Operators of storage servers want more flash capacity in each rack unit, and must replace a failed drive from the cold aisle while the server runs. They need an NVMe solid-state drive in the long "ruler" format, E1.L 9.5 mm. Thirty-two stand on edge, side by side, and work day and night.

A technician's fingertip or a gripper must free and draw one drive without tools, with its neighbours in place. The drive must lock itself when pushed home, even if a thumb rests on the release. An unlocked drive must be visible from the aisle. The host's socket ends the inward travel. Buffered data must survive a sudden loss of power.

This is a premium product: reliability comes before cost. Volume is 100,000 a year.

| Need | Target or limit |
|---|---|
| Body, SFF-TA-1007, without latch | 318.75 ±0.55 x 38.4 ±0.25 x 9.5 ±0.35 mm |
| Standard latch tab | 2.2 mm thick, holes 30.2 mm apart |
| Card edge, SFF-TA-1002 1C | 1.57 mm thick, 3.96 mm above underside |
| Status lights | 14.33 and 18.53 mm from reference edge, 3.46 mm above underside |
| Host's locking slot, facing reference edge | 4 x 3 mm, 1 to 5 mm ahead of tab's root, centre 7.35 mm above underside; engagement 1.8 ±0.3 mm |
| Drive spacing | 12.5 mm |
| Latch beyond tab, shut | at most 8 mm |
| Pull while locked | 100 N |
| Pull to remove | 60 N |
| Release effort | at most 3 N |
| Mass | at most 250 g |
| Capacity | 30.72 TB |
| Outer surface at 25 W, 40 °C inlet, 1.7 l/s of air per drive | at most 80 °C |
| Reserve after power loss, at 25 W | at least 10 ms |

---

## What the slot leaves free

The standards fix the outside, the card edge, the latch tab and the lights. I choose the inside, the way heat gets out, and the latch.

At 12.5 mm spacing, 3 mm stays open between drives. The air there moves at 1.7 l/s ÷ (3 x 38.4 mm²) = 15 m/s, and 25 W warms it by 12 to 13 K. Both broad faces should therefore shed heat.

The latch has two load cases: 100 N while locked, and 60 N on the opened handle.

## Main choices

| Question | Chosen | Alternative | Why the alternative loses |
|---|---|---|---|
| Housing | Channel closed by a cover | Closed tube, board slid in | Thermal pads need about 0.5 mm of squeeze; sliding would drag them along some 300 mm of wall |
| Housing metal | Aluminium | Steel | The two pieces hold about 53 cm³: 140 g in aluminium, over 400 g in steel |
| Flash memory | Eight packages on each face | Sixteen on one face | They need 16 x 12 = 192 mm even when touching. The upper face has about 160 mm free ahead of the power chips; on the lower face, all their 12.8 W would go into one wall |
| Lock | Sliding catch, drawn by a lever | Hook on the lever itself | With this pivot, 100 N acts 4.7 mm from the pin and opens the lever with 470 N·mm; the spring holds it with 14 |

## Filling 9.5 mm

From the underside up, the stack is 1.5 mm cover, 2.46 mm space, 1.57 mm board, 2.47 mm space and 1.5 mm roof. Rails on case and cover clamp the board's long edges.

Flash and controller are 1.45 mm tall, which leaves about 1.0 mm for a 1.5 mm pad. The DRAM and power chips are 1 mm tall and get 2 mm pads. A 3 mm pad under the controller leads heat to the cover and backs the board. At 3 W/mK, the controller's 6.5 W crosses its upper pad with a rise of 1.02 mm ÷ (3 W/mK x 361 mm²) x 6.5 W = 6 K, even if none goes down.

Sixteen 2 TB packages give 32 TB raw. The hold-up capacitors, not in the model yet, belong at the cool front end. Twenty of 68 µF, charged to 26 V and drained to 12 V, hold ½ x 1.36 mF x (26² - 12²) = 0.36 J, or 14 ms at 25 W.

## Placing a long board

Two 2 mm dowels in the case rail nearest the reference edge place board and cover. The rear one fits a 2.05 mm hole in each. At the front, the board has a 2.6 mm slot: over 278 mm and 50 K, board and aluminium can differ by about 0.13 mm.

The cover is 35.8 mm wide and stands 0.3 mm clear of each side wall, so scatter in the extrusion's width does not move it. The tab's shoulders stand 0.2 mm ahead of the side walls.

## A latch that pulling cannot open

The catch slides across the drive and stands 1.8 mm out of the reference edge. Its front face is square to the pull. Play lets it lean by about 2°, less than the friction angle of greased metal (about 6°), so a pull does not wedge it inward. Its rear face is a 38° ramp that the host's lip pushes in.

The catch spring has 0.3 mm wire, 1.9 mm mean diameter and 24 active coils, so its rate is 0.49 N/mm. It gives 2.4 N when fitted and 4.4 N with the lever open. At the ramp, with about 10° of friction between the oiled nose and the host's lip, this means a push of about 3.3 N x tan(38° + 10°) = 3.7 N.

A notch in the catch bears on the lever's finger, so one spring holds both out and shut. The notch leaves 2.05 mm beside the 2.2 mm finger. The nose can therefore go in 1.8 mm while a thumb holds the lever shut.

A small torsion spring lifts the lever whenever the catch is held in. With the nose flush, the lever stands open 18.5° and its end is 21.5 x sin 18.5° = 6.8 mm out. When the catch springs out, its 14 N·mm overcomes the torsion spring's 3 N·mm and shuts the lever.

## Room for a finger

The lever lies across the front, so the latch adds only 6.95 mm to the tab. Beside its free end is a scoop 12 mm wide and 5.9 mm deep, open toward the next drive. With the 3 mm air gap, a fingertip has 11.7 mm of height there.

The lever opens 45° and draws the catch in by 4.0 mm. A hook near its end then stands square to the pull, and its arm lies flat on a wall of the block. With 60 N:

- The wall takes 60 N x 13.4 mm ÷ 4.2 mm = 190 N on at least 6 mm², about 32 MPa.
- The pin takes about 155 N. Bending reaches roughly 215 MPa, so it is hard-drawn wire and not annealed.
- The lever reaches about 100 MPa where blade meets arm. Common unfilled plastics yield near 60 MPa, so it is zinc.

## Materials and processes at 100,000 a year

| Piece | Material | Process | What it asks of the shape |
|---|---|---|---|
| Case, cover | Aluminium 6063-T6 | Extrude, mill, drill, anodise with earth areas bare | Constant section, cutter radii, blind holes |
| Board | FR4 | Laminate, plate, solder both faces | Clear strips under the rails |
| Pads | Filled silicone | Die-cut | Plain rectangles |
| Latch block, lever | Zinc | Die-cast with slides, drill, paint | Draft, cored hollows, stepped parting on the lever |
| Catch | Sintered stainless steel | Press, sinter, fill with oil | One outline, one thickness |
| Pin | Stainless steel 304 | Cut wire, form ends, roll knurl | One diameter |
| Catch spring | Spring steel | Coil, plate | Closed ends |
| Lever spring | Stainless spring steel 301 | Coil | Straight legs |
| Light pipes | Polycarbonate | Injection-mould | Round, on the parting plane |

Bought parts are the chips and the board's small components, two 2 x 6 dowels, ten M1.6 x 6 case screws and two M2.5 x 3.5 latch screws. All screws form their own threads. The case screws enter 2.57 mm into the rails, and their holes stop 0.72 mm below the outer face.

## Order of assembly

1. Solder and test the board.
2. Turn the case over. Press in the dowels, then lay in upper pads and board.
3. Add lower pads and cover, and drive the ten screws from the middle outward.
4. Grease the block's channel. Insert catch spring, catch, lever spring and lever, then press in the pin.
5. Slip in the light pipes, slide the block onto the tab and fit its two screws. The board's front edge now keeps the pipes in.

## Check against the brief

| Target | Verdict |
|---|---|
| Body | Met: 318.75 x 38.4 x 9.5 mm nominal |
| Latch tab | Met: 2.2 mm, holes 30.2 mm apart |
| Card edge | Met: 1.57 mm thick at 3.96 mm |
| Lights | Met: axes at 14.33 and 18.53 mm, 3.46 mm up |
| Locking slot | Met lengthwise, engagement not shown: the 2.8 x 2.2 mm nose stands out a nominal 1.8 mm, and its square face has a nominal 1.0 mm to the slot's front end. It can come about 0.4 mm toward it (0.25 mm of play in its channel, 0.05 mm by leaning there, 0.1 mm at the latch screws), so with a nominal 0.2 mm a drive pushed home might stay unlocked. The drive's tolerances take another 0.25 mm (0.1 mm each in the lengths of cover and board, 0.05 mm of play at the rear dowel), which leaves 1.0 - 0.4 - 0.25 = 0.35 mm for the host's. The price is a steeper ramp. Sideways, play takes 0.25 of the 0.3 mm allowed (0.1 mm each at the cover's front dowel and the latch screws, 0.05 mm at the lever's pin). The pieces' tolerances must be added before release; the cover's front hole may have to become a close slot |
| Spacing | Met: 3 mm stays open |
| Latch beyond tab | Met: 6.95 mm |
| 100 N locked | To be tested; about 95 MPa at the catch's notch |
| 60 N removal | To be tested; stresses above |
| Release effort | Met: 0.5 to 0.8 N at the lip before friction, which leaves over 2 N for it |
| Mass | To be tested: about 225 g with the pads counted as plain silicone; their ceramic filler adds about 20 g and the capacitors a few more, which comes close to the limit. The full sum must be finished before release; above 250 g, the rails must lose metal between the screws |
| Capacity | Met: 32 TB raw for 30.72 TB |
| Surface temperature | To be tested; estimated 70 °C at the rear |
| Power reserve | To be tested; 14 ms calculated before capacitor tolerance, ageing and converter loss. These must be worked out; if they leave under 10 ms, capacitors must be added |
| Swap while running | To be tested, with the e-fuse in the power-loss chip |
| Day-and-night work | Not shown: the life of flash, capacitors and solder joints must be worked out |
| Cost | Not costed |

These weak spots stay open:

- If a thumb holds the lever shut, the catch lands on its arm with about 2.9 N x 1.8 mm = 5 mJ. The light spring keeps this low, but it needs a test.
- A dry host lip may raise the latch's push to an estimated 13 N, with 20° of friction there and in the catch's channel.
- Under a pull, a locked drive moves out by about 1.0 + 0.4 = 1.4 mm, and by up to 2 mm at the extremes, before the host's lip stops it. Whether the card edge keeps contact must be worked out from the socket's wipe, and needs a test; if it doesn't, the catch needs less play.
- Nothing is sealed.
- Cooling depends on the host keeping 15 m/s in a narrow gap. If the air falls short, the firmware slows the drive as soon as the controller's own sensor reads 80 °C; the case around it is cooler than the chip. At full load I expect about 70 °C + 6 K = 76 °C at the chip's top. The sensor inside reads more, so there is little or nothing to spare before the drive loses speed; this needs a test, and if it does slow, a controller pad that conducts better.

design.py (build123d, millimetres) builds the pieces and their assembly, and ends with product, the parts list, where each made piece names the folder of its shop programs. Its other words: bodies: what moves as one, the first standing still; joins: how the copies of a body hold; joints: a tree, each at 0 in the pose drawn; flexible: thin and springy; stops: copies that meet at the end of a range; loops: pins that close a linkage; springs: their two ends; order: each copy with the way it comes from, and how far; show: about six seconds of the product at work; along: threaded on before the wire is fixed; part_of: the larger machine; yearly: how many are made in a year; spec: the ratings, loads, sizes and flows of such a product; tools: tool points with their payload.

FILE: design.py
"""E1.L ruler NVMe drive, 9.5 mm. x runs from the case's front face to the card edge; +y is the reference edge."""
from math import radians, tan
from statistics import mean

from build123d import *


# Case and cover: SFF-TA-1007, E1.L 9.5
LENGTH, WIDTH, HEIGHT = 305, 38.4, 9.5
EDGE = WIDTH / 2
ROOF, FLOOR, SIDE, CORNER = 1.5, 1.5, 1.0, 0.4
PLAY = 0.2  # at the tab's end, and between its shoulders and the side walls: only the rear dowel places the cover lengthwise
SIDE_PLAY = 0.3  # between the cover and each side wall; it takes up the extrusion's scatter in width
COVER_Y = EDGE - SIDE - SIDE_PLAY
RAIL_Y, COVER_RAIL_Y = 13.8, 13  # inner faces of the rails that clamp the board
MOUTH, MOUTH_R = 6, 2.5  # the rails end this far inside the mouth
POCKET_FROM, POCKET_R = 3, 4  # the cover is thinned from here to the mouth; its corners clear the hold-up capacitors
RELIEF_R = 1.6  # cutter relief at the tab's root
SCREWS = [(12 + 70 * i, y) for i in range(5) for y in (-15.5, 15.5)]
SCREW_D, SCREW_PITCH, SCREW_L, SCREW_HEAD = 1.6, 0.35, 6, (3, 1.6)  # they form their own threads
SCREW_HOLE, BORE, BORE_DEPTH, PILOT, PILOT_DEPTH = 1.8, 3.3, 2.1, 1.45, 3.25
# Two dowels in the case's reference rail place board and cover; the front holes give way along the drive
DOWELS, DOWEL_D, DOWEL_L = [(18, 15.8), (296, 15.8)], 2, 6  # ISO 2338
DOWEL_DRILL, DOWEL_SEAT = 1.8, 2.7  # m6 pins in seats reamed H7
DOWEL_HOLE, DOWEL_SLOT, COVER_HOLES, COVER_HOLE_DEPTH = 2.05, 2.6, (2.2, 2.05), 2.3
# Earth areas of SFF-TA-1007, left bare of anodising: the front band, two patches on each edge, and the rear face
EARTH_BAND, EARTH_XS, EARTH_L = 12, (LENGTH - 234.3, LENGTH - 131.3), 6.4

# Latch tab and LEDs: SFF-TA-1007
TAB_L, TAB_T, TAB_HOLE, TAB_BORE, TAB_BORE_DEPTH = 6.25, 2.2, 2.7, 4.7, 1.2
TAB_HOLES = [(LENGTH - 308, EDGE - y) for y in (4.1, 34.3)]
LED_X, LED_Z, LED_YS = 1.45, 3.46, (EDGE - 14.33, EDGE - 18.53)  # amber, green
TAB_SCREW_D, TAB_SCREW_PITCH, TAB_SCREW_L, TAB_SCREW_HEAD = 2.5, 0.45, 3.5, (4.5, 0.8)  # thread-forming

# Board; its tongue is the 1C card edge of SFF-TA-1002
BOARD_T, BOARD_Z = 1.57, 3.96
BOARD_TOP = BOARD_Z + BOARD_T
BOARD_W, BOARD_FRONT, BOARD_REAR = 35.8, 0.4, LENGTH - 0.3
TIP, TONGUE_Y, TONGUE_W, TONGUE_R = LENGTH + 7.5, EDGE - 12.415, 18.5, 0.8
PIN_A1_Y = EDGE - 4.4  # SFF-TA-1007: the row of fingers lies off the tongue's centre
BEVEL, BEVEL_ANGLE = 1.1, 20

# Chips that shed heat into the case: length, width, height, and their places
CONTROLLER, CONTROLLER_AT = (19, 19, 1.45), (280, 0)
FLASH, FLASH_XS = (12, 18, 1.45), [31.6 + 9.6 * i for i in range(16)]  # below and above in turn
LOWER_XS, UPPER_XS = FLASH_XS[::2], FLASH_XS[1::2]
DRAM, DRAM_XS, DRAM_Y = (7.5, 11, 1), [261.5 - 9.6 * i for i in range(4)], -2.4  # in a row from the controller
POWER_CHIP, POWER_XS, POWER_Y = (4, 4, 1), [187.5 + 10.5 * i for i in range(4)], 2
*CONVERTER_XS, BACKUP_X = POWER_XS  # 3.3, 1.2, 0.85 V, and hold-up
PAD_R = 0.5
PADS = {  # soft thermal pads, free sizes; each is squeezed by about 0.5, and more over small parts
    "Flash pad": (146.4, 18, 1.5), "Controller pad": (19, 19, 1.5), "DRAM pad": (38, 12, 2), "Power pad": (37, 5.5, 2),
    "Board pad": (19, 19, 3)}  # under the controller and its capacitors: leads heat to the cover, and backs the board

# Latch block
BLOCK_L, PIN_AT, PIN_D = 13.2, (-10.6, EDGE - 3.8), 2
PIN_HOLE, PIN_CHAMFER, KNURL_L = 1.98, 0.2, 1.5  # the pin's upper end is knurled
DRAFT, POCKET_DRAFT, LEVER_DRAFT, SLIDE_DRAFT = 0.8, 2, 1, 0.5
REBATE = TAB_L + PLAY
RECESS_Y, RECESS_Z, CHEEK_Y, CHEEK_GAP = 18.1, (1.5, 8.1), 7.6, 0.7  # the lever's recess; under it a cheek holds the pin
SCOOP_X, SCOOP_Y, SCOOP_TOP = -7.3, -2, 8.7  # room for a fingertip or a gripper, open toward the next drive
HUB_X, HEEL_X, SWEEP_Y, SWEEP, SWEEP_H = -8.05, -5.4, 13, (4.2, 4.2), 7.9  # floors behind the lever; room for its swing
TROUGH_H, BOSS_PILOT, BOSS_DEPTH = 2.8, 2.3, 3.1  # the screws' holes end under the catch's channel
BARRIER = (4, 1.2, 1.5)  # rib that keeps the light of the two LEDs apart
CORE_OUTS = [(-2.8, 9.7, 3.2, 5), (-3.6, -7, 4.8, 10.4)]  # x, y, width, length
# The light pipes slip in, and lie captive between their shoulders and the board's edge
PIPE_HOLE, PIPE_D, PIPE_BODY, PIPE_TIP, PIPE_END = 2, 1.6, 2.2, -10.4, BOARD_FRONT - 0.25

# Lever, about its pin; heights are from the drive's underside
LEVER_L, LEVER_T, HUB_R, LEVER_HOLE, WINDOW_D, SWING = 21.5, 3, 2.3, 2.1, 2.6, 45
LEVER_Z, SKIRT_Z, HUB_Z, HEEL_TOP, FINGER_Z, LEVER_TOP = 0.3, 1.8, 3.3, 5.75, 6.3, 7.7
LIP_L, LIP_T = 1.2, 1  # a fingertip lifts the lever by its lip
HOOK_L, HOOK_H, HOLLOW = 0.7, 1.4, (1.6, 4)  # and pulls on a hook, whose face is square to the pull when open
ARM_L, ARM_YS, HEEL = 7.5, (-2, 0.2), 4.8  # the arm draws the catch in, and lands flat on the block
FINGER_R, ROOT_R, HUB_FILLET, STEP_FILLET = 1.8, 1.5, 0.8, 0.5  # the catch snaps out onto the arm's flat, beside the heel
BACK = LEVER_T - HUB_R
SEAT_X = PIN_AT[0] + BACK + (FINGER_Z - LEVER_Z) * tan(radians(LEVER_DRAFT))  # the shut lever lies on this face
COIL_R, COIL_WIRE, COIL_PITCH, COIL_TURNS, COIL_LEG, COIL_Z = 1.3, 0.3, 0.33, 3.5, 6, 1.85  # lever spring
LEG_X, LEG_ROOM, LEG_Z = COIL_R + COIL_WIRE / 2, COIL_LEG + 0.8, (RECESS_Z[0], 2.7)
ROOMS = [  # in the block's front: from y, to y, floor, from z, to z
    (-RECESS_Y, SCOOP_Y, SCOOP_X, -1, SCOOP_TOP), (-RECESS_Y, CHEEK_Y, SEAT_X, -1, SCOOP_TOP),  # fingertip and blade
    (0, RECESS_Y, SEAT_X, *RECESS_Z), (11.2, RECESS_Y, HUB_X, *RECESS_Z),  # root and hub
    (PIN_AT[1] - LEG_ROOM, RECESS_Y, PIN_AT[0] + LEG_X, *LEG_Z),  # spring
    (12.6, 17.3, HEEL_X, LEG_Z[1], 6.5), (12.6, 16.3, HEEL_X, LEG_Z[1], RECESS_Z[1])]  # heel and finger

# Catch, about the point where its square face leaves the block; it is oil-impregnated and runs in grease
CATCH_X, NOSE_W, NOSE_H = -4.0, 2.8, 1.8  # the square face keeps 1.0 to the front end of the host's slot, for play and tolerances
RAMP, RAMP_FOOT = 38, -0.1  # one flat ramp from inside the block; it passes the host's lip under a push of 4 to 13 N
CATCH_Z, CATCH_W, CATCH_T, CATCH_L, CATCH_PLAY, CATCH_R = 7.35, 5.8, 2.2, 11.9, 0.25, 0.2
NOTCH_L, NOTCH_DEPTH, SHOULDER = 4.25, 4.2, -0.1  # the notch lets the nose go in while a thumb holds the lever shut
SPRING_D, SPRING_WIRE, SPRING_L, SPRING_FREE, SPRING_BORE = 2.2, 0.3, 17, 22, 2.35  # light, so that the catch lands softly
SPRING_SEAT, FUNNEL, STROKE = 0.8, 1.6, 4.8  # the spring sits in the catch's tail; a funnel leads it to its bore
CHANNEL_X, CHANNEL_L = CATCH_X + NOSE_W - CATCH_W / 2, CATCH_L + STROKE
SPRING_Y = EDGE - CATCH_L + SPRING_SEAT
FINGER_AT = (PIN_AT[0] + ARM_L - FINGER_R, PIN_AT[1] + ARM_YS[0] + FINGER_R)
FLANK = PIN_AT[1] + ARM_YS[0] - EDGE

UP = (Align.CENTER, Align.CENTER, Align.MIN)
DOWN = (Align.CENTER, Align.CENTER, Align.MAX)


def mirrored(half):
    return half + [(-y, z, r) for y, z, r in reversed(half)]


# Extruded sections: y, z, corner radius
CASE_SECTION = mirrored([(RAIL_Y, HEIGHT - ROOF, CORNER), (RAIL_Y, BOARD_TOP, CORNER), (EDGE - SIDE, BOARD_TOP, 0.3),
                         (EDGE - SIDE, 0, 0.3), (EDGE, 0, CORNER), (EDGE, HEIGHT, CORNER)])
COVER_SECTION = mirrored([(COVER_RAIL_Y, TAB_T, CORNER), (COVER_RAIL_Y, BOARD_Z, CORNER), (EDGE, BOARD_Z, CORNER), (EDGE, 0, CORNER)])


def rounded(corners):
    """A polygon from (u, v, radius) corners."""
    with BuildSketch() as outline:
        Polygon(*[c[:2] for c in corners], align=None)
        for u, v, radius in corners:
            fillet(outline.vertices().sort_by_distance((u, v, 0))[0], radius)
    return outline.sketch if outline.face().normal_at().Z > 0 else Sketch([-outline.face()])


def make_case():
    with BuildPart() as case:
        with BuildSketch(Plane.YZ):
            add(rounded(CASE_SECTION))
        extrude(amount=LENGTH)
        with BuildSketch(), Locations((LENGTH, 0)):
            RectangleRounded(2 * MOUTH, WIDTH - 2 * SIDE, MOUTH_R)
        extrude(amount=HEIGHT - ROOF, mode=Mode.SUBTRACT)
        with Locations((0, 0, BOARD_TOP)):
            with Locations(*SCREWS):
                Cylinder(PILOT / 2, PILOT_DEPTH, align=UP, mode=Mode.SUBTRACT)
            with Locations(*DOWELS):
                Cylinder(DOWEL_D / 2, DOWEL_SEAT, align=UP, mode=Mode.SUBTRACT)
                Cylinder(DOWEL_DRILL / 2, PILOT_DEPTH, align=UP, mode=Mode.SUBTRACT)
    return case.part


def make_cover():
    with BuildPart() as cover:
        with BuildSketch(Plane.YZ.offset(-TAB_L)):
            add(rounded(COVER_SECTION))
        extrude(amount=TAB_L + LENGTH)
        with BuildSketch(), Locations((-PLAY, 0)):  # behind the tab it lies between the case's side walls
            with GridLocations(0, 2 * COVER_Y + 2 * SIDE, 1, 2):
                Rectangle(PLAY + LENGTH, 2 * SIDE, align=(Align.MIN, Align.CENTER))
            with Locations((RELIEF_R, COVER_Y), (RELIEF_R, -COVER_Y)):
                Circle(RELIEF_R)
        extrude(amount=BOARD_Z, mode=Mode.SUBTRACT)
        with Locations((-TAB_L / 2, 0, TAB_T)):
            Box(TAB_L, WIDTH, HEIGHT, align=UP, mode=Mode.SUBTRACT)
        with Locations((-PLAY, COVER_Y, TAB_T), (-PLAY, -COVER_Y, TAB_T)):  # above the tab the reliefs run out to the front
            Box(2 * RELIEF_R, 2 * RELIEF_R, HEIGHT, align=UP, mode=Mode.SUBTRACT)
        with Locations((LENGTH - MOUTH / 2, 0, FLOOR)):
            Box(MOUTH, WIDTH, HEIGHT, align=UP, mode=Mode.SUBTRACT)
        with BuildSketch(Plane.XY.offset(FLOOR)), Locations((LENGTH, 0)):
            RectangleRounded(2 * (LENGTH - POCKET_FROM), 2 * COVER_RAIL_Y, POCKET_R)
        extrude(amount=BOARD_Z, mode=Mode.SUBTRACT)
        with Locations(*[Location(at, (180, 0, 0)) for at in SCREWS]):
            CounterBoreHole(SCREW_HOLE / 2, BORE / 2, BORE_DEPTH)
        with Locations(*[Location(at, (180, 0, 0)) for at in TAB_HOLES]):
            CounterBoreHole(TAB_HOLE / 2, TAB_BORE / 2, TAB_BORE_DEPTH)
        for at, d in zip(DOWELS, COVER_HOLES):
            with Locations((*at, BOARD_Z)):
                Hole(d / 2, COVER_HOLE_DEPTH)
    return cover.part


def board_outline():
    side, near, far = BOARD_W / 2, TONGUE_Y - TONGUE_W / 2, TONGUE_Y + TONGUE_W / 2
    corners = [(BOARD_FRONT, -side), (BOARD_REAR, -side), (BOARD_REAR, near), (TIP, near),
               (TIP, far), (BOARD_REAR, far), (BOARD_REAR, side), (BOARD_FRONT, side)]
    return rounded([(x, y, TONGUE_R) for x, y in corners])


def make_board():
    with BuildPart() as board:
        with BuildSketch():
            add(board_outline())
            with Locations(*SCREWS):
                Circle(SCREW_HOLE / 2, mode=Mode.SUBTRACT)
            with Locations(DOWELS[0]):
                SlotOverall(DOWEL_SLOT, DOWEL_HOLE, mode=Mode.SUBTRACT)
            with Locations(DOWELS[1]):
                Circle(DOWEL_HOLE / 2, mode=Mode.SUBTRACT)
        extrude(amount=BOARD_T)
        drop = BEVEL * tan(radians(BEVEL_ANGLE))
        with BuildSketch(Plane.XZ):
            Polygon((TIP - BEVEL, 0), (TIP, 0), (TIP, drop), align=None)
            Polygon((TIP - BEVEL, BOARD_T), (TIP, BOARD_T - drop), (TIP, BOARD_T), align=None)
        extrude(amount=EDGE, both=True, mode=Mode.SUBTRACT)
    return board.part


def tapered(plane, at, width, height, depth, angle, radius=CORNER, end=0):
    """A rounded prism that narrows by its draft as it leaves the plane."""
    with BuildPart() as prism:
        with BuildSketch(plane), Locations(at):
            RectangleRounded(width, height, radius)
        extrude(amount=depth)
        draft(prism.faces().filter_by(plane, reverse=True), plane, angle)
        if end:
            fillet(prism.faces().sort_by(plane.location.z_axis)[-1].edges(), end)
    return prism.part


def arm_sweep():  # the open lever's arm lies flat on its slanted wall, which has the lever's draft
    with BuildPart() as sweep:
        with BuildSketch():
            with Locations(Location(PIN_AT, -SWING)), Locations((HUB_R, ARM_YS[0])):
                Rectangle(ARM_L, ARM_L, align=Align.MIN)
            with Locations((HEEL_X, SWEEP_Y)):
                RectangleRounded(*SWEEP, CORNER, align=Align.MAX, mode=Mode.INTERSECT)
        extrude(amount=SWEEP_H)
        draft(sweep.faces().filter_by(Plane.XY, reverse=True), Plane.XY.offset(FINGER_Z), LEVER_DRAFT)
    return sweep.part


def underside_hollows():  # room for the tab; above it, troughs for the light pipes, core-outs and screw holes
    seat = Plane.XY.offset(TAB_T)
    with BuildPart() as hollows:
        add([tapered(Plane.XY, (0, 0), 2 * REBATE + 0.1, 2 * WIDTH, TAB_T, DRAFT), arm_sweep()])
        for y in LED_YS:
            add(tapered(seat, (-REBATE / 2 + 0.5, y), REBATE + 1, PIPE_BODY + 0.5, TROUGH_H, POCKET_DRAFT, 0.2))
        for x, y, width, length in CORE_OUTS:
            add(tapered(seat, (x, y), width, length, TROUGH_H, POCKET_DRAFT, 1, 0.6))
        with BuildSketch(seat), Locations(*TAB_HOLES):
            Circle(BOSS_PILOT / 2)
        extrude(amount=BOSS_DEPTH, taper=LEVER_DRAFT)
    return hollows.part


def front_hollows():  # rooms for the lever, its spring and a fingertip; holes for the light pipes
    front = Plane.YZ.offset(-BLOCK_L)
    with BuildPart() as hollows:
        for near, far, floor, low, high in ROOMS:
            add(tapered(front, ((near + far) / 2, (low + high) / 2), far - near, high - low, BLOCK_L + floor, POCKET_DRAFT, end=0.3))
        with BuildSketch(front.offset(BLOCK_L + SEAT_X)), Locations(*[(y, LED_Z) for y in LED_YS]):
            Circle(PIPE_HOLE / 2)
        extrude(amount=-SEAT_X - REBATE + 1, taper=POCKET_DRAFT)
    return hollows.part


def catch_channel():
    with BuildPart() as channel:
        add(tapered(Plane.XZ.offset(-EDGE), (CHANNEL_X, CATCH_Z), CATCH_W + 2 * CATCH_PLAY, CATCH_T + 2 * CATCH_PLAY,
                    CHANNEL_L + FUNNEL, SLIDE_DRAFT, 0.3))
        with BuildSketch(), Locations((CHANNEL_X, EDGE - CHANNEL_L - FUNNEL)):
            Trapezoid(SPRING_BORE + 2 * WIDTH, WIDTH, 45, rotation=180, align=(Align.CENTER, Align.MAX))
        extrude(amount=HEIGHT, mode=Mode.INTERSECT)
    return channel.part


def make_block(drilled=True):
    with BuildPart() as block:
        add(tapered(Plane.XY, (-BLOCK_L / 2, 0), BLOCK_L, WIDTH, HEIGHT, DRAFT, 0.5, 0.25))
        add(tapered(Plane.XY.offset(TAB_T), (1, mean(LED_YS)), *BARRIER, POCKET_DRAFT))
        add([underside_hollows(), front_hollows(), catch_channel()], mode=Mode.SUBTRACT)
        if drilled:
            with BuildSketch(Plane.XZ.offset(-SPRING_Y)), Locations((CHANNEL_X, CATCH_Z)):
                Circle(SPRING_BORE / 2)
            extrude(amount=SPRING_L, mode=Mode.SUBTRACT)
            with Locations(PIN_AT):
                Hole(PIN_HOLE / 2)
    return block.part


def lever_steps():  # under the lever: room for the block's cheek, the spring, and the floor of the catch's channel
    half, skirt = LEVER_L / 2, LEG_X + HUB_Z * tan(radians(LEVER_DRAFT))
    with BuildPart() as steps:
        add(tapered(Plane.XY, (0, half + CHEEK_Y - CHEEK_GAP - PIN_AT[1]), LEVER_L, LEVER_L, SKIRT_Z, POCKET_DRAFT))
        add(tapered(Plane.XY, (half - skirt, half - LEG_ROOM), LEVER_L, LEVER_L, HUB_Z, LEVER_DRAFT))
        add(tapered(Plane.XY, (HEEL + ARM_L / 2, 0), ARM_L, ARM_L, FINGER_Z, LEVER_DRAFT, 1, STEP_FILLET))
    return steps.part


def lever_windows():
    with BuildPart() as windows:
        with BuildSketch(Plane.YZ.offset(-HUB_R - 1)), Locations(*[(y - PIN_AT[1], LED_Z) for y in LED_YS]):
            Circle(WINDOW_D / 2)
        extrude(amount=LEVER_T + 2, taper=POCKET_DRAFT)
    return windows.part


def make_lever(drilled=True):
    crest = LIP_L + HOOK_L - LEVER_L
    hollow = crest + HOOK_H / tan(radians(SWING))
    root, finger, tip = (BACK, ARM_YS[0]), (ARM_L, ARM_YS[0]), (ARM_L, ARM_YS[1])
    with BuildPart() as lever:
        with BuildSketch(Plane.XY.offset(LEVER_Z)) as plan:
            Polygon((-HUB_R, 0), (-HUB_R, -LEVER_L), (LIP_T - HUB_R, -LEVER_L), (LIP_T - HUB_R, LIP_L - LEVER_L),
                    (BACK, LIP_L - LEVER_L), (BACK, crest), (BACK - HOOK_H, hollow), (BACK - HOOK_H, hollow + HOLLOW[0]),
                    (BACK, hollow + sum(HOLLOW)), root, finger, tip, (0, ARM_YS[1]), align=None)
            fillet(plan.vertices().filter_by_position(Axis.Y, -LEVER_L, -HUB_R), 0.3)
            fillet(plan.vertices().sort_by_distance(root)[0], ROOT_R)
            Circle(HUB_R)
            for corner, radius in ((finger, FINGER_R), (tip, 0.3), ((HUB_R, ARM_YS[1]), HUB_FILLET)):
                fillet(plan.vertices().sort_by_distance(corner)[0], radius)
        extrude(amount=LEVER_TOP - LEVER_Z)
        draft(lever.faces().filter_by(Plane.XY, reverse=True), Plane.XY.offset(FINGER_Z), LEVER_DRAFT)
        with BuildSketch(Plane.XY.offset(HUB_Z)):  # the heel backs the arm, under the catch
            Polygon((0, 0), (HEEL, 0), (0, HUB_R - 0.1), align=None)
        extrude(amount=HEEL_TOP - HUB_Z, taper=LEVER_DRAFT)
        add([lever_steps(), lever_windows()], mode=Mode.SUBTRACT)
        if drilled:
            Hole(LEVER_HOLE / 2)
    return lever.part


def make_lever_spring():  # lifts the lever whenever the catch is in, so that an unlatched drive shows
    rise = COIL_TURNS * COIL_PITCH
    with BuildPart() as spring:
        with Locations((0, 0, -COIL_WIRE / 2)):
            Cylinder(LEG_X, rise + COIL_WIRE, align=UP)
            Hole(LEG_X - COIL_WIRE)
        with BuildSketch(Plane.XZ), Locations((COIL_R, 0), (-COIL_R, rise)):
            Circle(COIL_WIRE / 2 - 0.005)
        extrude(amount=COIL_LEG)
    return spring.part


def catch_outline():
    left, seat = NOSE_W - CATCH_W, SPRING_BORE / 2 + CATCH_R
    middle, notch = left + CATCH_W / 2, left + NOTCH_DEPTH
    corners = [(left, -CATCH_L), (middle - seat, -CATCH_L), (middle - seat, SPRING_SEAT - CATCH_L),
               (middle + seat, SPRING_SEAT - CATCH_L), (middle + seat, -CATCH_L), (NOSE_W, -CATCH_L),
               (NOSE_W, RAMP_FOOT), (NOSE_W - (NOSE_H - RAMP_FOOT) / tan(radians(RAMP)), NOSE_H), (0, NOSE_H), (0, SHOULDER),
               (left, SHOULDER), (left, FLANK + NOTCH_L), (notch, FLANK + NOTCH_L), (notch, FLANK), (left, FLANK)]
    return rounded([(x, y, CATCH_R) for x, y in corners])


def make_catch():
    with BuildPart() as catch:
        extrude(catch_outline(), amount=CATCH_T)
    return catch.part

def make_spring():
    with BuildPart() as spring:
        Cylinder(SPRING_D / 2, SPRING_L, align=UP)
        Hole(SPRING_D / 2 - SPRING_WIRE)
    return spring.part


def make_light_pipe():
    with BuildPart() as pipe:  # about its shoulder
        with BuildSketch(Plane.YZ):
            Circle(PIPE_D / 2)
        extrude(amount=PIPE_TIP + REBATE)
        chamfer(pipe.edges().sort_by(Axis.X)[0], 0.2)
        with BuildSketch(Plane.YZ):
            Circle(PIPE_BODY / 2)
        extrude(amount=PIPE_END + REBATE)
    return pipe.part


def make_pad(name):
    length, width, thickness = PADS[name]
    with BuildPart() as pad:
        with BuildSketch():
            RectangleRounded(length, width, PAD_R)
        extrude(amount=thickness)
    return pad.part


def make_chip(size):
    with BuildPart() as chip:
        Box(*size, align=UP)
    return chip.part

def make_case_screw():
    head_d, head_h = SCREW_HEAD
    with BuildPart() as screw:
        Cylinder(SCREW_D / 2, SCREW_L, align=DOWN)
        Cylinder(head_d / 2, head_h, align=UP)
        with BuildSketch(Plane.XY.offset(head_h)):
            RegularPolygon(1.5 / 2, 6, major_radius=False)
        extrude(amount=-0.9, mode=Mode.SUBTRACT)
    return screw.part


def make_latch_screw():
    head_d, head_h = TAB_SCREW_HEAD
    with BuildPart() as screw:
        Cylinder(TAB_SCREW_D / 2, TAB_SCREW_L, align=DOWN)
        Cylinder(head_d / 2, head_h, align=UP)
        with BuildSketch(Plane.XY.offset(head_h)):
            Rectangle(2.2, 0.5)
            Rectangle(0.5, 2.2)
        extrude(amount=-0.7, mode=Mode.SUBTRACT)
    return screw.part


def make_pin(diameter=PIN_D, length=HEIGHT):
    with BuildPart() as pin:
        Cylinder(diameter / 2, length, align=UP)
        chamfer(pin.edges().filter_by(GeomType.CIRCLE), PIN_CHAMFER)
    return pin.part


if __name__ == "__main__":
    flash, dram, power_chip = make_chip(FLASH), make_chip(DRAM), make_chip(POWER_CHIP)
    pad = {name: make_pad(name) for name in PADS}
    case_screw, latch_screw, pipe, dowel = make_case_screw(), make_latch_screw(), make_light_pipe(), make_pin(DOWEL_D, DOWEL_L)
    flip, ceiling = Rot(180, 0, 0), HEIGHT - ROOF
    assembly = Compound(children=[
        Pos() * make_case(),  # Case-1
        Pos() * make_cover(),  # Cover-1
        Pos(0, 0, BOARD_Z) * make_board(),  # Board-1
        Pos(*CONTROLLER_AT, BOARD_TOP) * make_chip(CONTROLLER),  # Controller-1
        *[Pos(x, 0, BOARD_TOP) * flash for x in UPPER_XS],  # Flash
        *[Pos(x, 0, BOARD_Z) * flip * flash for x in LOWER_XS],  # Flash
        *[Pos(x, DRAM_Y, BOARD_TOP) * dram for x in DRAM_XS],  # DRAM
        *[Pos(x, POWER_Y, BOARD_TOP) * power_chip for x in CONVERTER_XS],  # Converter
        Pos(BACKUP_X, POWER_Y, BOARD_TOP) * power_chip,  # Power-loss chip-1
        Pos(mean(UPPER_XS), 0, ceiling) * flip * pad["Flash pad"],  # Flash pad-1
        Pos(mean(LOWER_XS), 0, FLOOR) * pad["Flash pad"],  # Flash pad-2
        Pos(*CONTROLLER_AT, ceiling) * flip * pad["Controller pad"],  # Controller pad-1
        Pos(*CONTROLLER_AT, FLOOR) * pad["Board pad"],  # Board pad-1
        Pos(mean(DRAM_XS), DRAM_Y, ceiling) * flip * pad["DRAM pad"],  # DRAM pad-1
        Pos(mean(POWER_XS), POWER_Y, ceiling) * flip * pad["Power pad"],  # Power pad-1
        *[Pos(*at, BOARD_TOP + DOWEL_SEAT - DOWEL_L) * dowel for at in DOWELS],  # Dowel
        *[Pos(*at, BORE_DEPTH) * flip * case_screw for at in SCREWS],  # Case screw
        Pos() * make_block(),  # Latch block-1
        Pos(*PIN_AT, 0) * make_lever(),  # Lever-1
        Pos(*PIN_AT, COIL_Z) * make_lever_spring(),  # Lever spring-1
        Pos(*PIN_AT, 0) * make_pin(),  # Pin-1
        Pos(CATCH_X, EDGE, CATCH_Z - CATCH_T / 2) * make_catch(),  # Catch-1
        Pos(CHANNEL_X, SPRING_Y, CATCH_Z) * Rot(90, 0, 0) * make_spring(),  # Spring-1
        *[Pos(-REBATE, y, LED_Z) * pipe for y in LED_YS],  # Light pipe
        *[Pos(*at, TAB_BORE_DEPTH) * flip * latch_screw for at in TAB_HOLES],  # Latch screw
    ])


def copies(name, count):
    return [f"{name}-{i + 1}" for i in range(count)]


def forming_thread(d, pitch, length):
    return {"male": True, "d": d, "pitch": -pitch, "from": [0, 0, 0], "to": [0, 0, -length]}


def chip(name, grams):
    return {"bought": name, "finish": "black plastic", "grams": grams}


flashes = copies("Flash", len(FLASH_XS))
upper_chips = ["Controller-1", "Power-loss chip-1", *copies("DRAM", len(DRAM_XS)),
               *copies("Converter", len(CONVERTER_XS)), *flashes[:len(UPPER_XS)]]
lower_chips = flashes[len(UPPER_XS):]
upper_pads = ["Flash pad-1", "Controller pad-1", "DRAM pad-1", "Power pad-1"]
lower_pads = ["Flash pad-2", "Board pad-1"]
dowels = copies("Dowel", len(DOWELS))

product = {
    "name": "E1.L ruler NVMe SSD, 9.5 mm, 30.72 TB",
    "yearly": 100000,
    "part_of": "1U storage server",
    "pieces": {
        "Case": {"folder": "case", "material": "aluminium 6063-T6", "finish": "aluminium"},
        "Cover": {"folder": "cover", "material": "aluminium 6063-T6", "finish": "aluminium"},
        "Board": {"folder": "board", "material": "FR4", "finish": "green"},
        "Latch block": {"folder": "latch_block", "material": "zinc", "finish": "#3c3f41 paint"},
        "Lever": {"folder": "lever", "material": "zinc", "finish": "#3c3f41 paint"},
        "Catch": {"folder": "catch", "material": "sintered stainless steel", "finish": "stainless steel"},
        "Spring": {"folder": "spring", "material": "spring steel", "finish": "zinc steel"},
        "Lever spring": {"folder": "lever_spring", "material": "stainless spring steel 301", "finish": "stainless steel", "flexible": True},
        "Pin": {"folder": "pin", "material": "stainless steel 304", "finish": "stainless steel"},
        "Light pipe": {"folder": "light_pipe", "material": "PC", "finish": "clear"},
        **{name: {"folder": name.lower().replace(" ", "_"), "material": "silicone", "finish": "#8fa9c4 rubber"} for name in PADS},
        "Controller": chip("NVMe SSD controller chip, PCIe 4.0 x4, BGA-529 19 x 19, 6.5 W", 1.5),
        "Flash": chip("QLC NAND flash chip 2 TB, BGA-132 12 x 18, 0.8 W", 0.7),
        "DRAM": chip("DDR4 DRAM chip 16 Gb, FBGA-78 7.5 x 11, 0.5 W", 0.2),
        "Converter": chip("step-down converter chip 12 A, QFN-24 4 x 4, 1 W at most", 0.05),
        "Power-loss chip": chip("power-loss protection chip with e-fuse, QFN-24 4 x 4, 0.8 W", 0.05),
        "Dowel": {"bought": f"ISO2338 {DOWEL_D}x{DOWEL_L}", "material": "stainless steel 304", "finish": "stainless steel"},
        "Case screw": {"bought": "trilobular thread-forming cap screw M1.6 x 6, hardened, zinc plated", "material": "bolt steel 23MnB4",
                       "finish": "zinc steel", "grams": 0.15, "threads": [forming_thread(SCREW_D, SCREW_PITCH, SCREW_L)]},
        "Latch screw": {"bought": "trilobular thread-forming wafer-head screw M2.5 x 3.5, cross recess, hardened, zinc plated",
                        "material": "bolt steel 23MnB4", "finish": "zinc steel", "grams": 0.2,
                        "threads": [forming_thread(TAB_SCREW_D, TAB_SCREW_PITCH, TAB_SCREW_L)]},
    },
    "bodies": {"drive": ["Case-1"], "lever": ["Lever-1"], "catch": ["Catch-1"]},
    "joins": [*[[name, "Board-1", "solder"] for name in upper_chips + lower_chips],
              *[[name, "Case-1", "glue"] for name in upper_pads],  # the pads stick by their own tack
              *[[name, "Cover-1", "glue"] for name in lower_pads],
              *[[name, "Case-1", "press"] for name in dowels],
              ["Pin-1", "Latch block-1", "press"]],
    "joints": [
        {"name": "release", "type": "hinge", "on": "drive", "moves": "lever", "at": [*PIN_AT, HEIGHT / 2],
         "axis": [0, 0, -1], "range": [0, SWING]},
        {"name": "latch", "type": "slide", "on": "drive", "moves": "catch", "at": [CHANNEL_X, EDGE, CATCH_Z],
         "axis": [0, -1, 0], "range": [0, STROKE]}],
    "stops": [{"joint": "release", "at": 0, "between": ["Lever-1", "Latch block-1"]},
              {"joint": "release", "at": SWING, "between": ["Lever-1", "Latch block-1"]},
              {"joint": "latch", "at": 0, "between": ["Catch-1", "Lever-1"]},
              {"joint": "latch", "at": STROKE, "between": ["Catch-1", "Latch block-1"]}],
    # The finger's round end runs along the notch's inner flank, against which the two springs hold it
    "loops": [{"between": ["catch", "lever"], "type": "slot", "at": [*FINGER_AT, CATCH_Z], "axis": [0, 0, 1], "along": [1, 0, 0]}],
    "springs": [{"copy": "Spring-1", "from": ["catch", [CHANNEL_X, SPRING_Y, CATCH_Z]],
                 "to": ["drive", [CHANNEL_X, SPRING_Y - SPRING_L, CATCH_Z]]},
                {"copy": "Lever spring-1", "from": ["drive", [PIN_AT[0] + COIL_R, PIN_AT[1] - COIL_LEG, COIL_Z]],
                 "to": ["lever", [PIN_AT[0] - COIL_R, PIN_AT[1] - COIL_LEG, COIL_Z + COIL_TURNS * COIL_PITCH]]}],
    "order": [
        {"group": "card", "steps": [{"put": ["Board-1"]},
                                    {"put": lower_chips, "from": [0, 0, -1], "travel": 10},
                                    {"put": upper_chips, "from": [0, 0, 1], "travel": 10}]},
        {"group": "latch", "steps": [{"put": ["Latch block-1"]},
                                     {"put": ["Spring-1"], "from": [0, 1, 0], "travel": 35},
                                     {"put": ["Catch-1"], "from": [0, 1, 0], "travel": 15},
                                     {"put": ["Lever spring-1"], "from": [-1, 0, 0], "travel": 10},
                                     {"put": ["Lever-1"], "from": [-1, 0, 0], "travel": 15},
                                     {"put": ["Pin-1"], "from": [0, 0, 1], "travel": 15},
                                     {"put": copies("Light pipe", 2), "from": [1, 0, 0], "travel": 20}]},
        {"put": ["Case-1"]},
        {"put": dowels, "from": [0, 0, -1], "travel": 15},
        {"put": upper_pads, "from": [0, 0, -1], "travel": 15},
        {"put": ["@card"], "from": [0, 0, -1], "travel": 15},
        {"put": lower_pads, "from": [0, 0, -1], "travel": 15},
        {"put": ["Cover-1"], "from": [0, 0, -1], "travel": 15},
        {"put": copies("Case screw", len(SCREWS)), "from": [0, 0, -1], "travel": 15},
        {"put": ["@latch"], "from": [-1, 0, 0], "travel": 20},
        {"put": copies("Latch screw", 2), "from": [0, 0, -1], "travel": 10}],
    "show": [{"light": True, "seconds": 2}, {"light": False, "seconds": 0.5}, {"move": {"release": SWING}, "seconds": 1.5},
             {"move": {"release": 0}, "seconds": 1}, {"light": True, "seconds": 1}],
    "spec": {
        "size": [BLOCK_L + TIP, WIDTH + NOSE_H, HEIGHT], "grams": 225, "volts": 12, "watts": 25,
        "mates": [["Case-1", "E1.L 9.5 mm, SFF-TA-1007"], ["Board-1", "SFF-TA-1002 1C card edge"]],
        "swap": {"pull": [-1, 0, 0], "grip": "Lever-1", "release": "release", "tools": False},
        # The host's 1.7 l/s run along the outer faces, in the 3 mm between drives, and not through the drive
        "air": {"in": [-1, 0, 0], "watts": 25, "rise": 12, "inlet": 40, "m_s": 15},
        "loads": [{"joint": "release", "newtons": 60},  # a fingertip's full pull on the open lever
                  {"on": "Catch-1", "newtons": 100, "way": [1, 0, 0], "at": [CATCH_X, EDGE + NOSE_H / 2, CATCH_Z]}]},  # a pull while latched
}
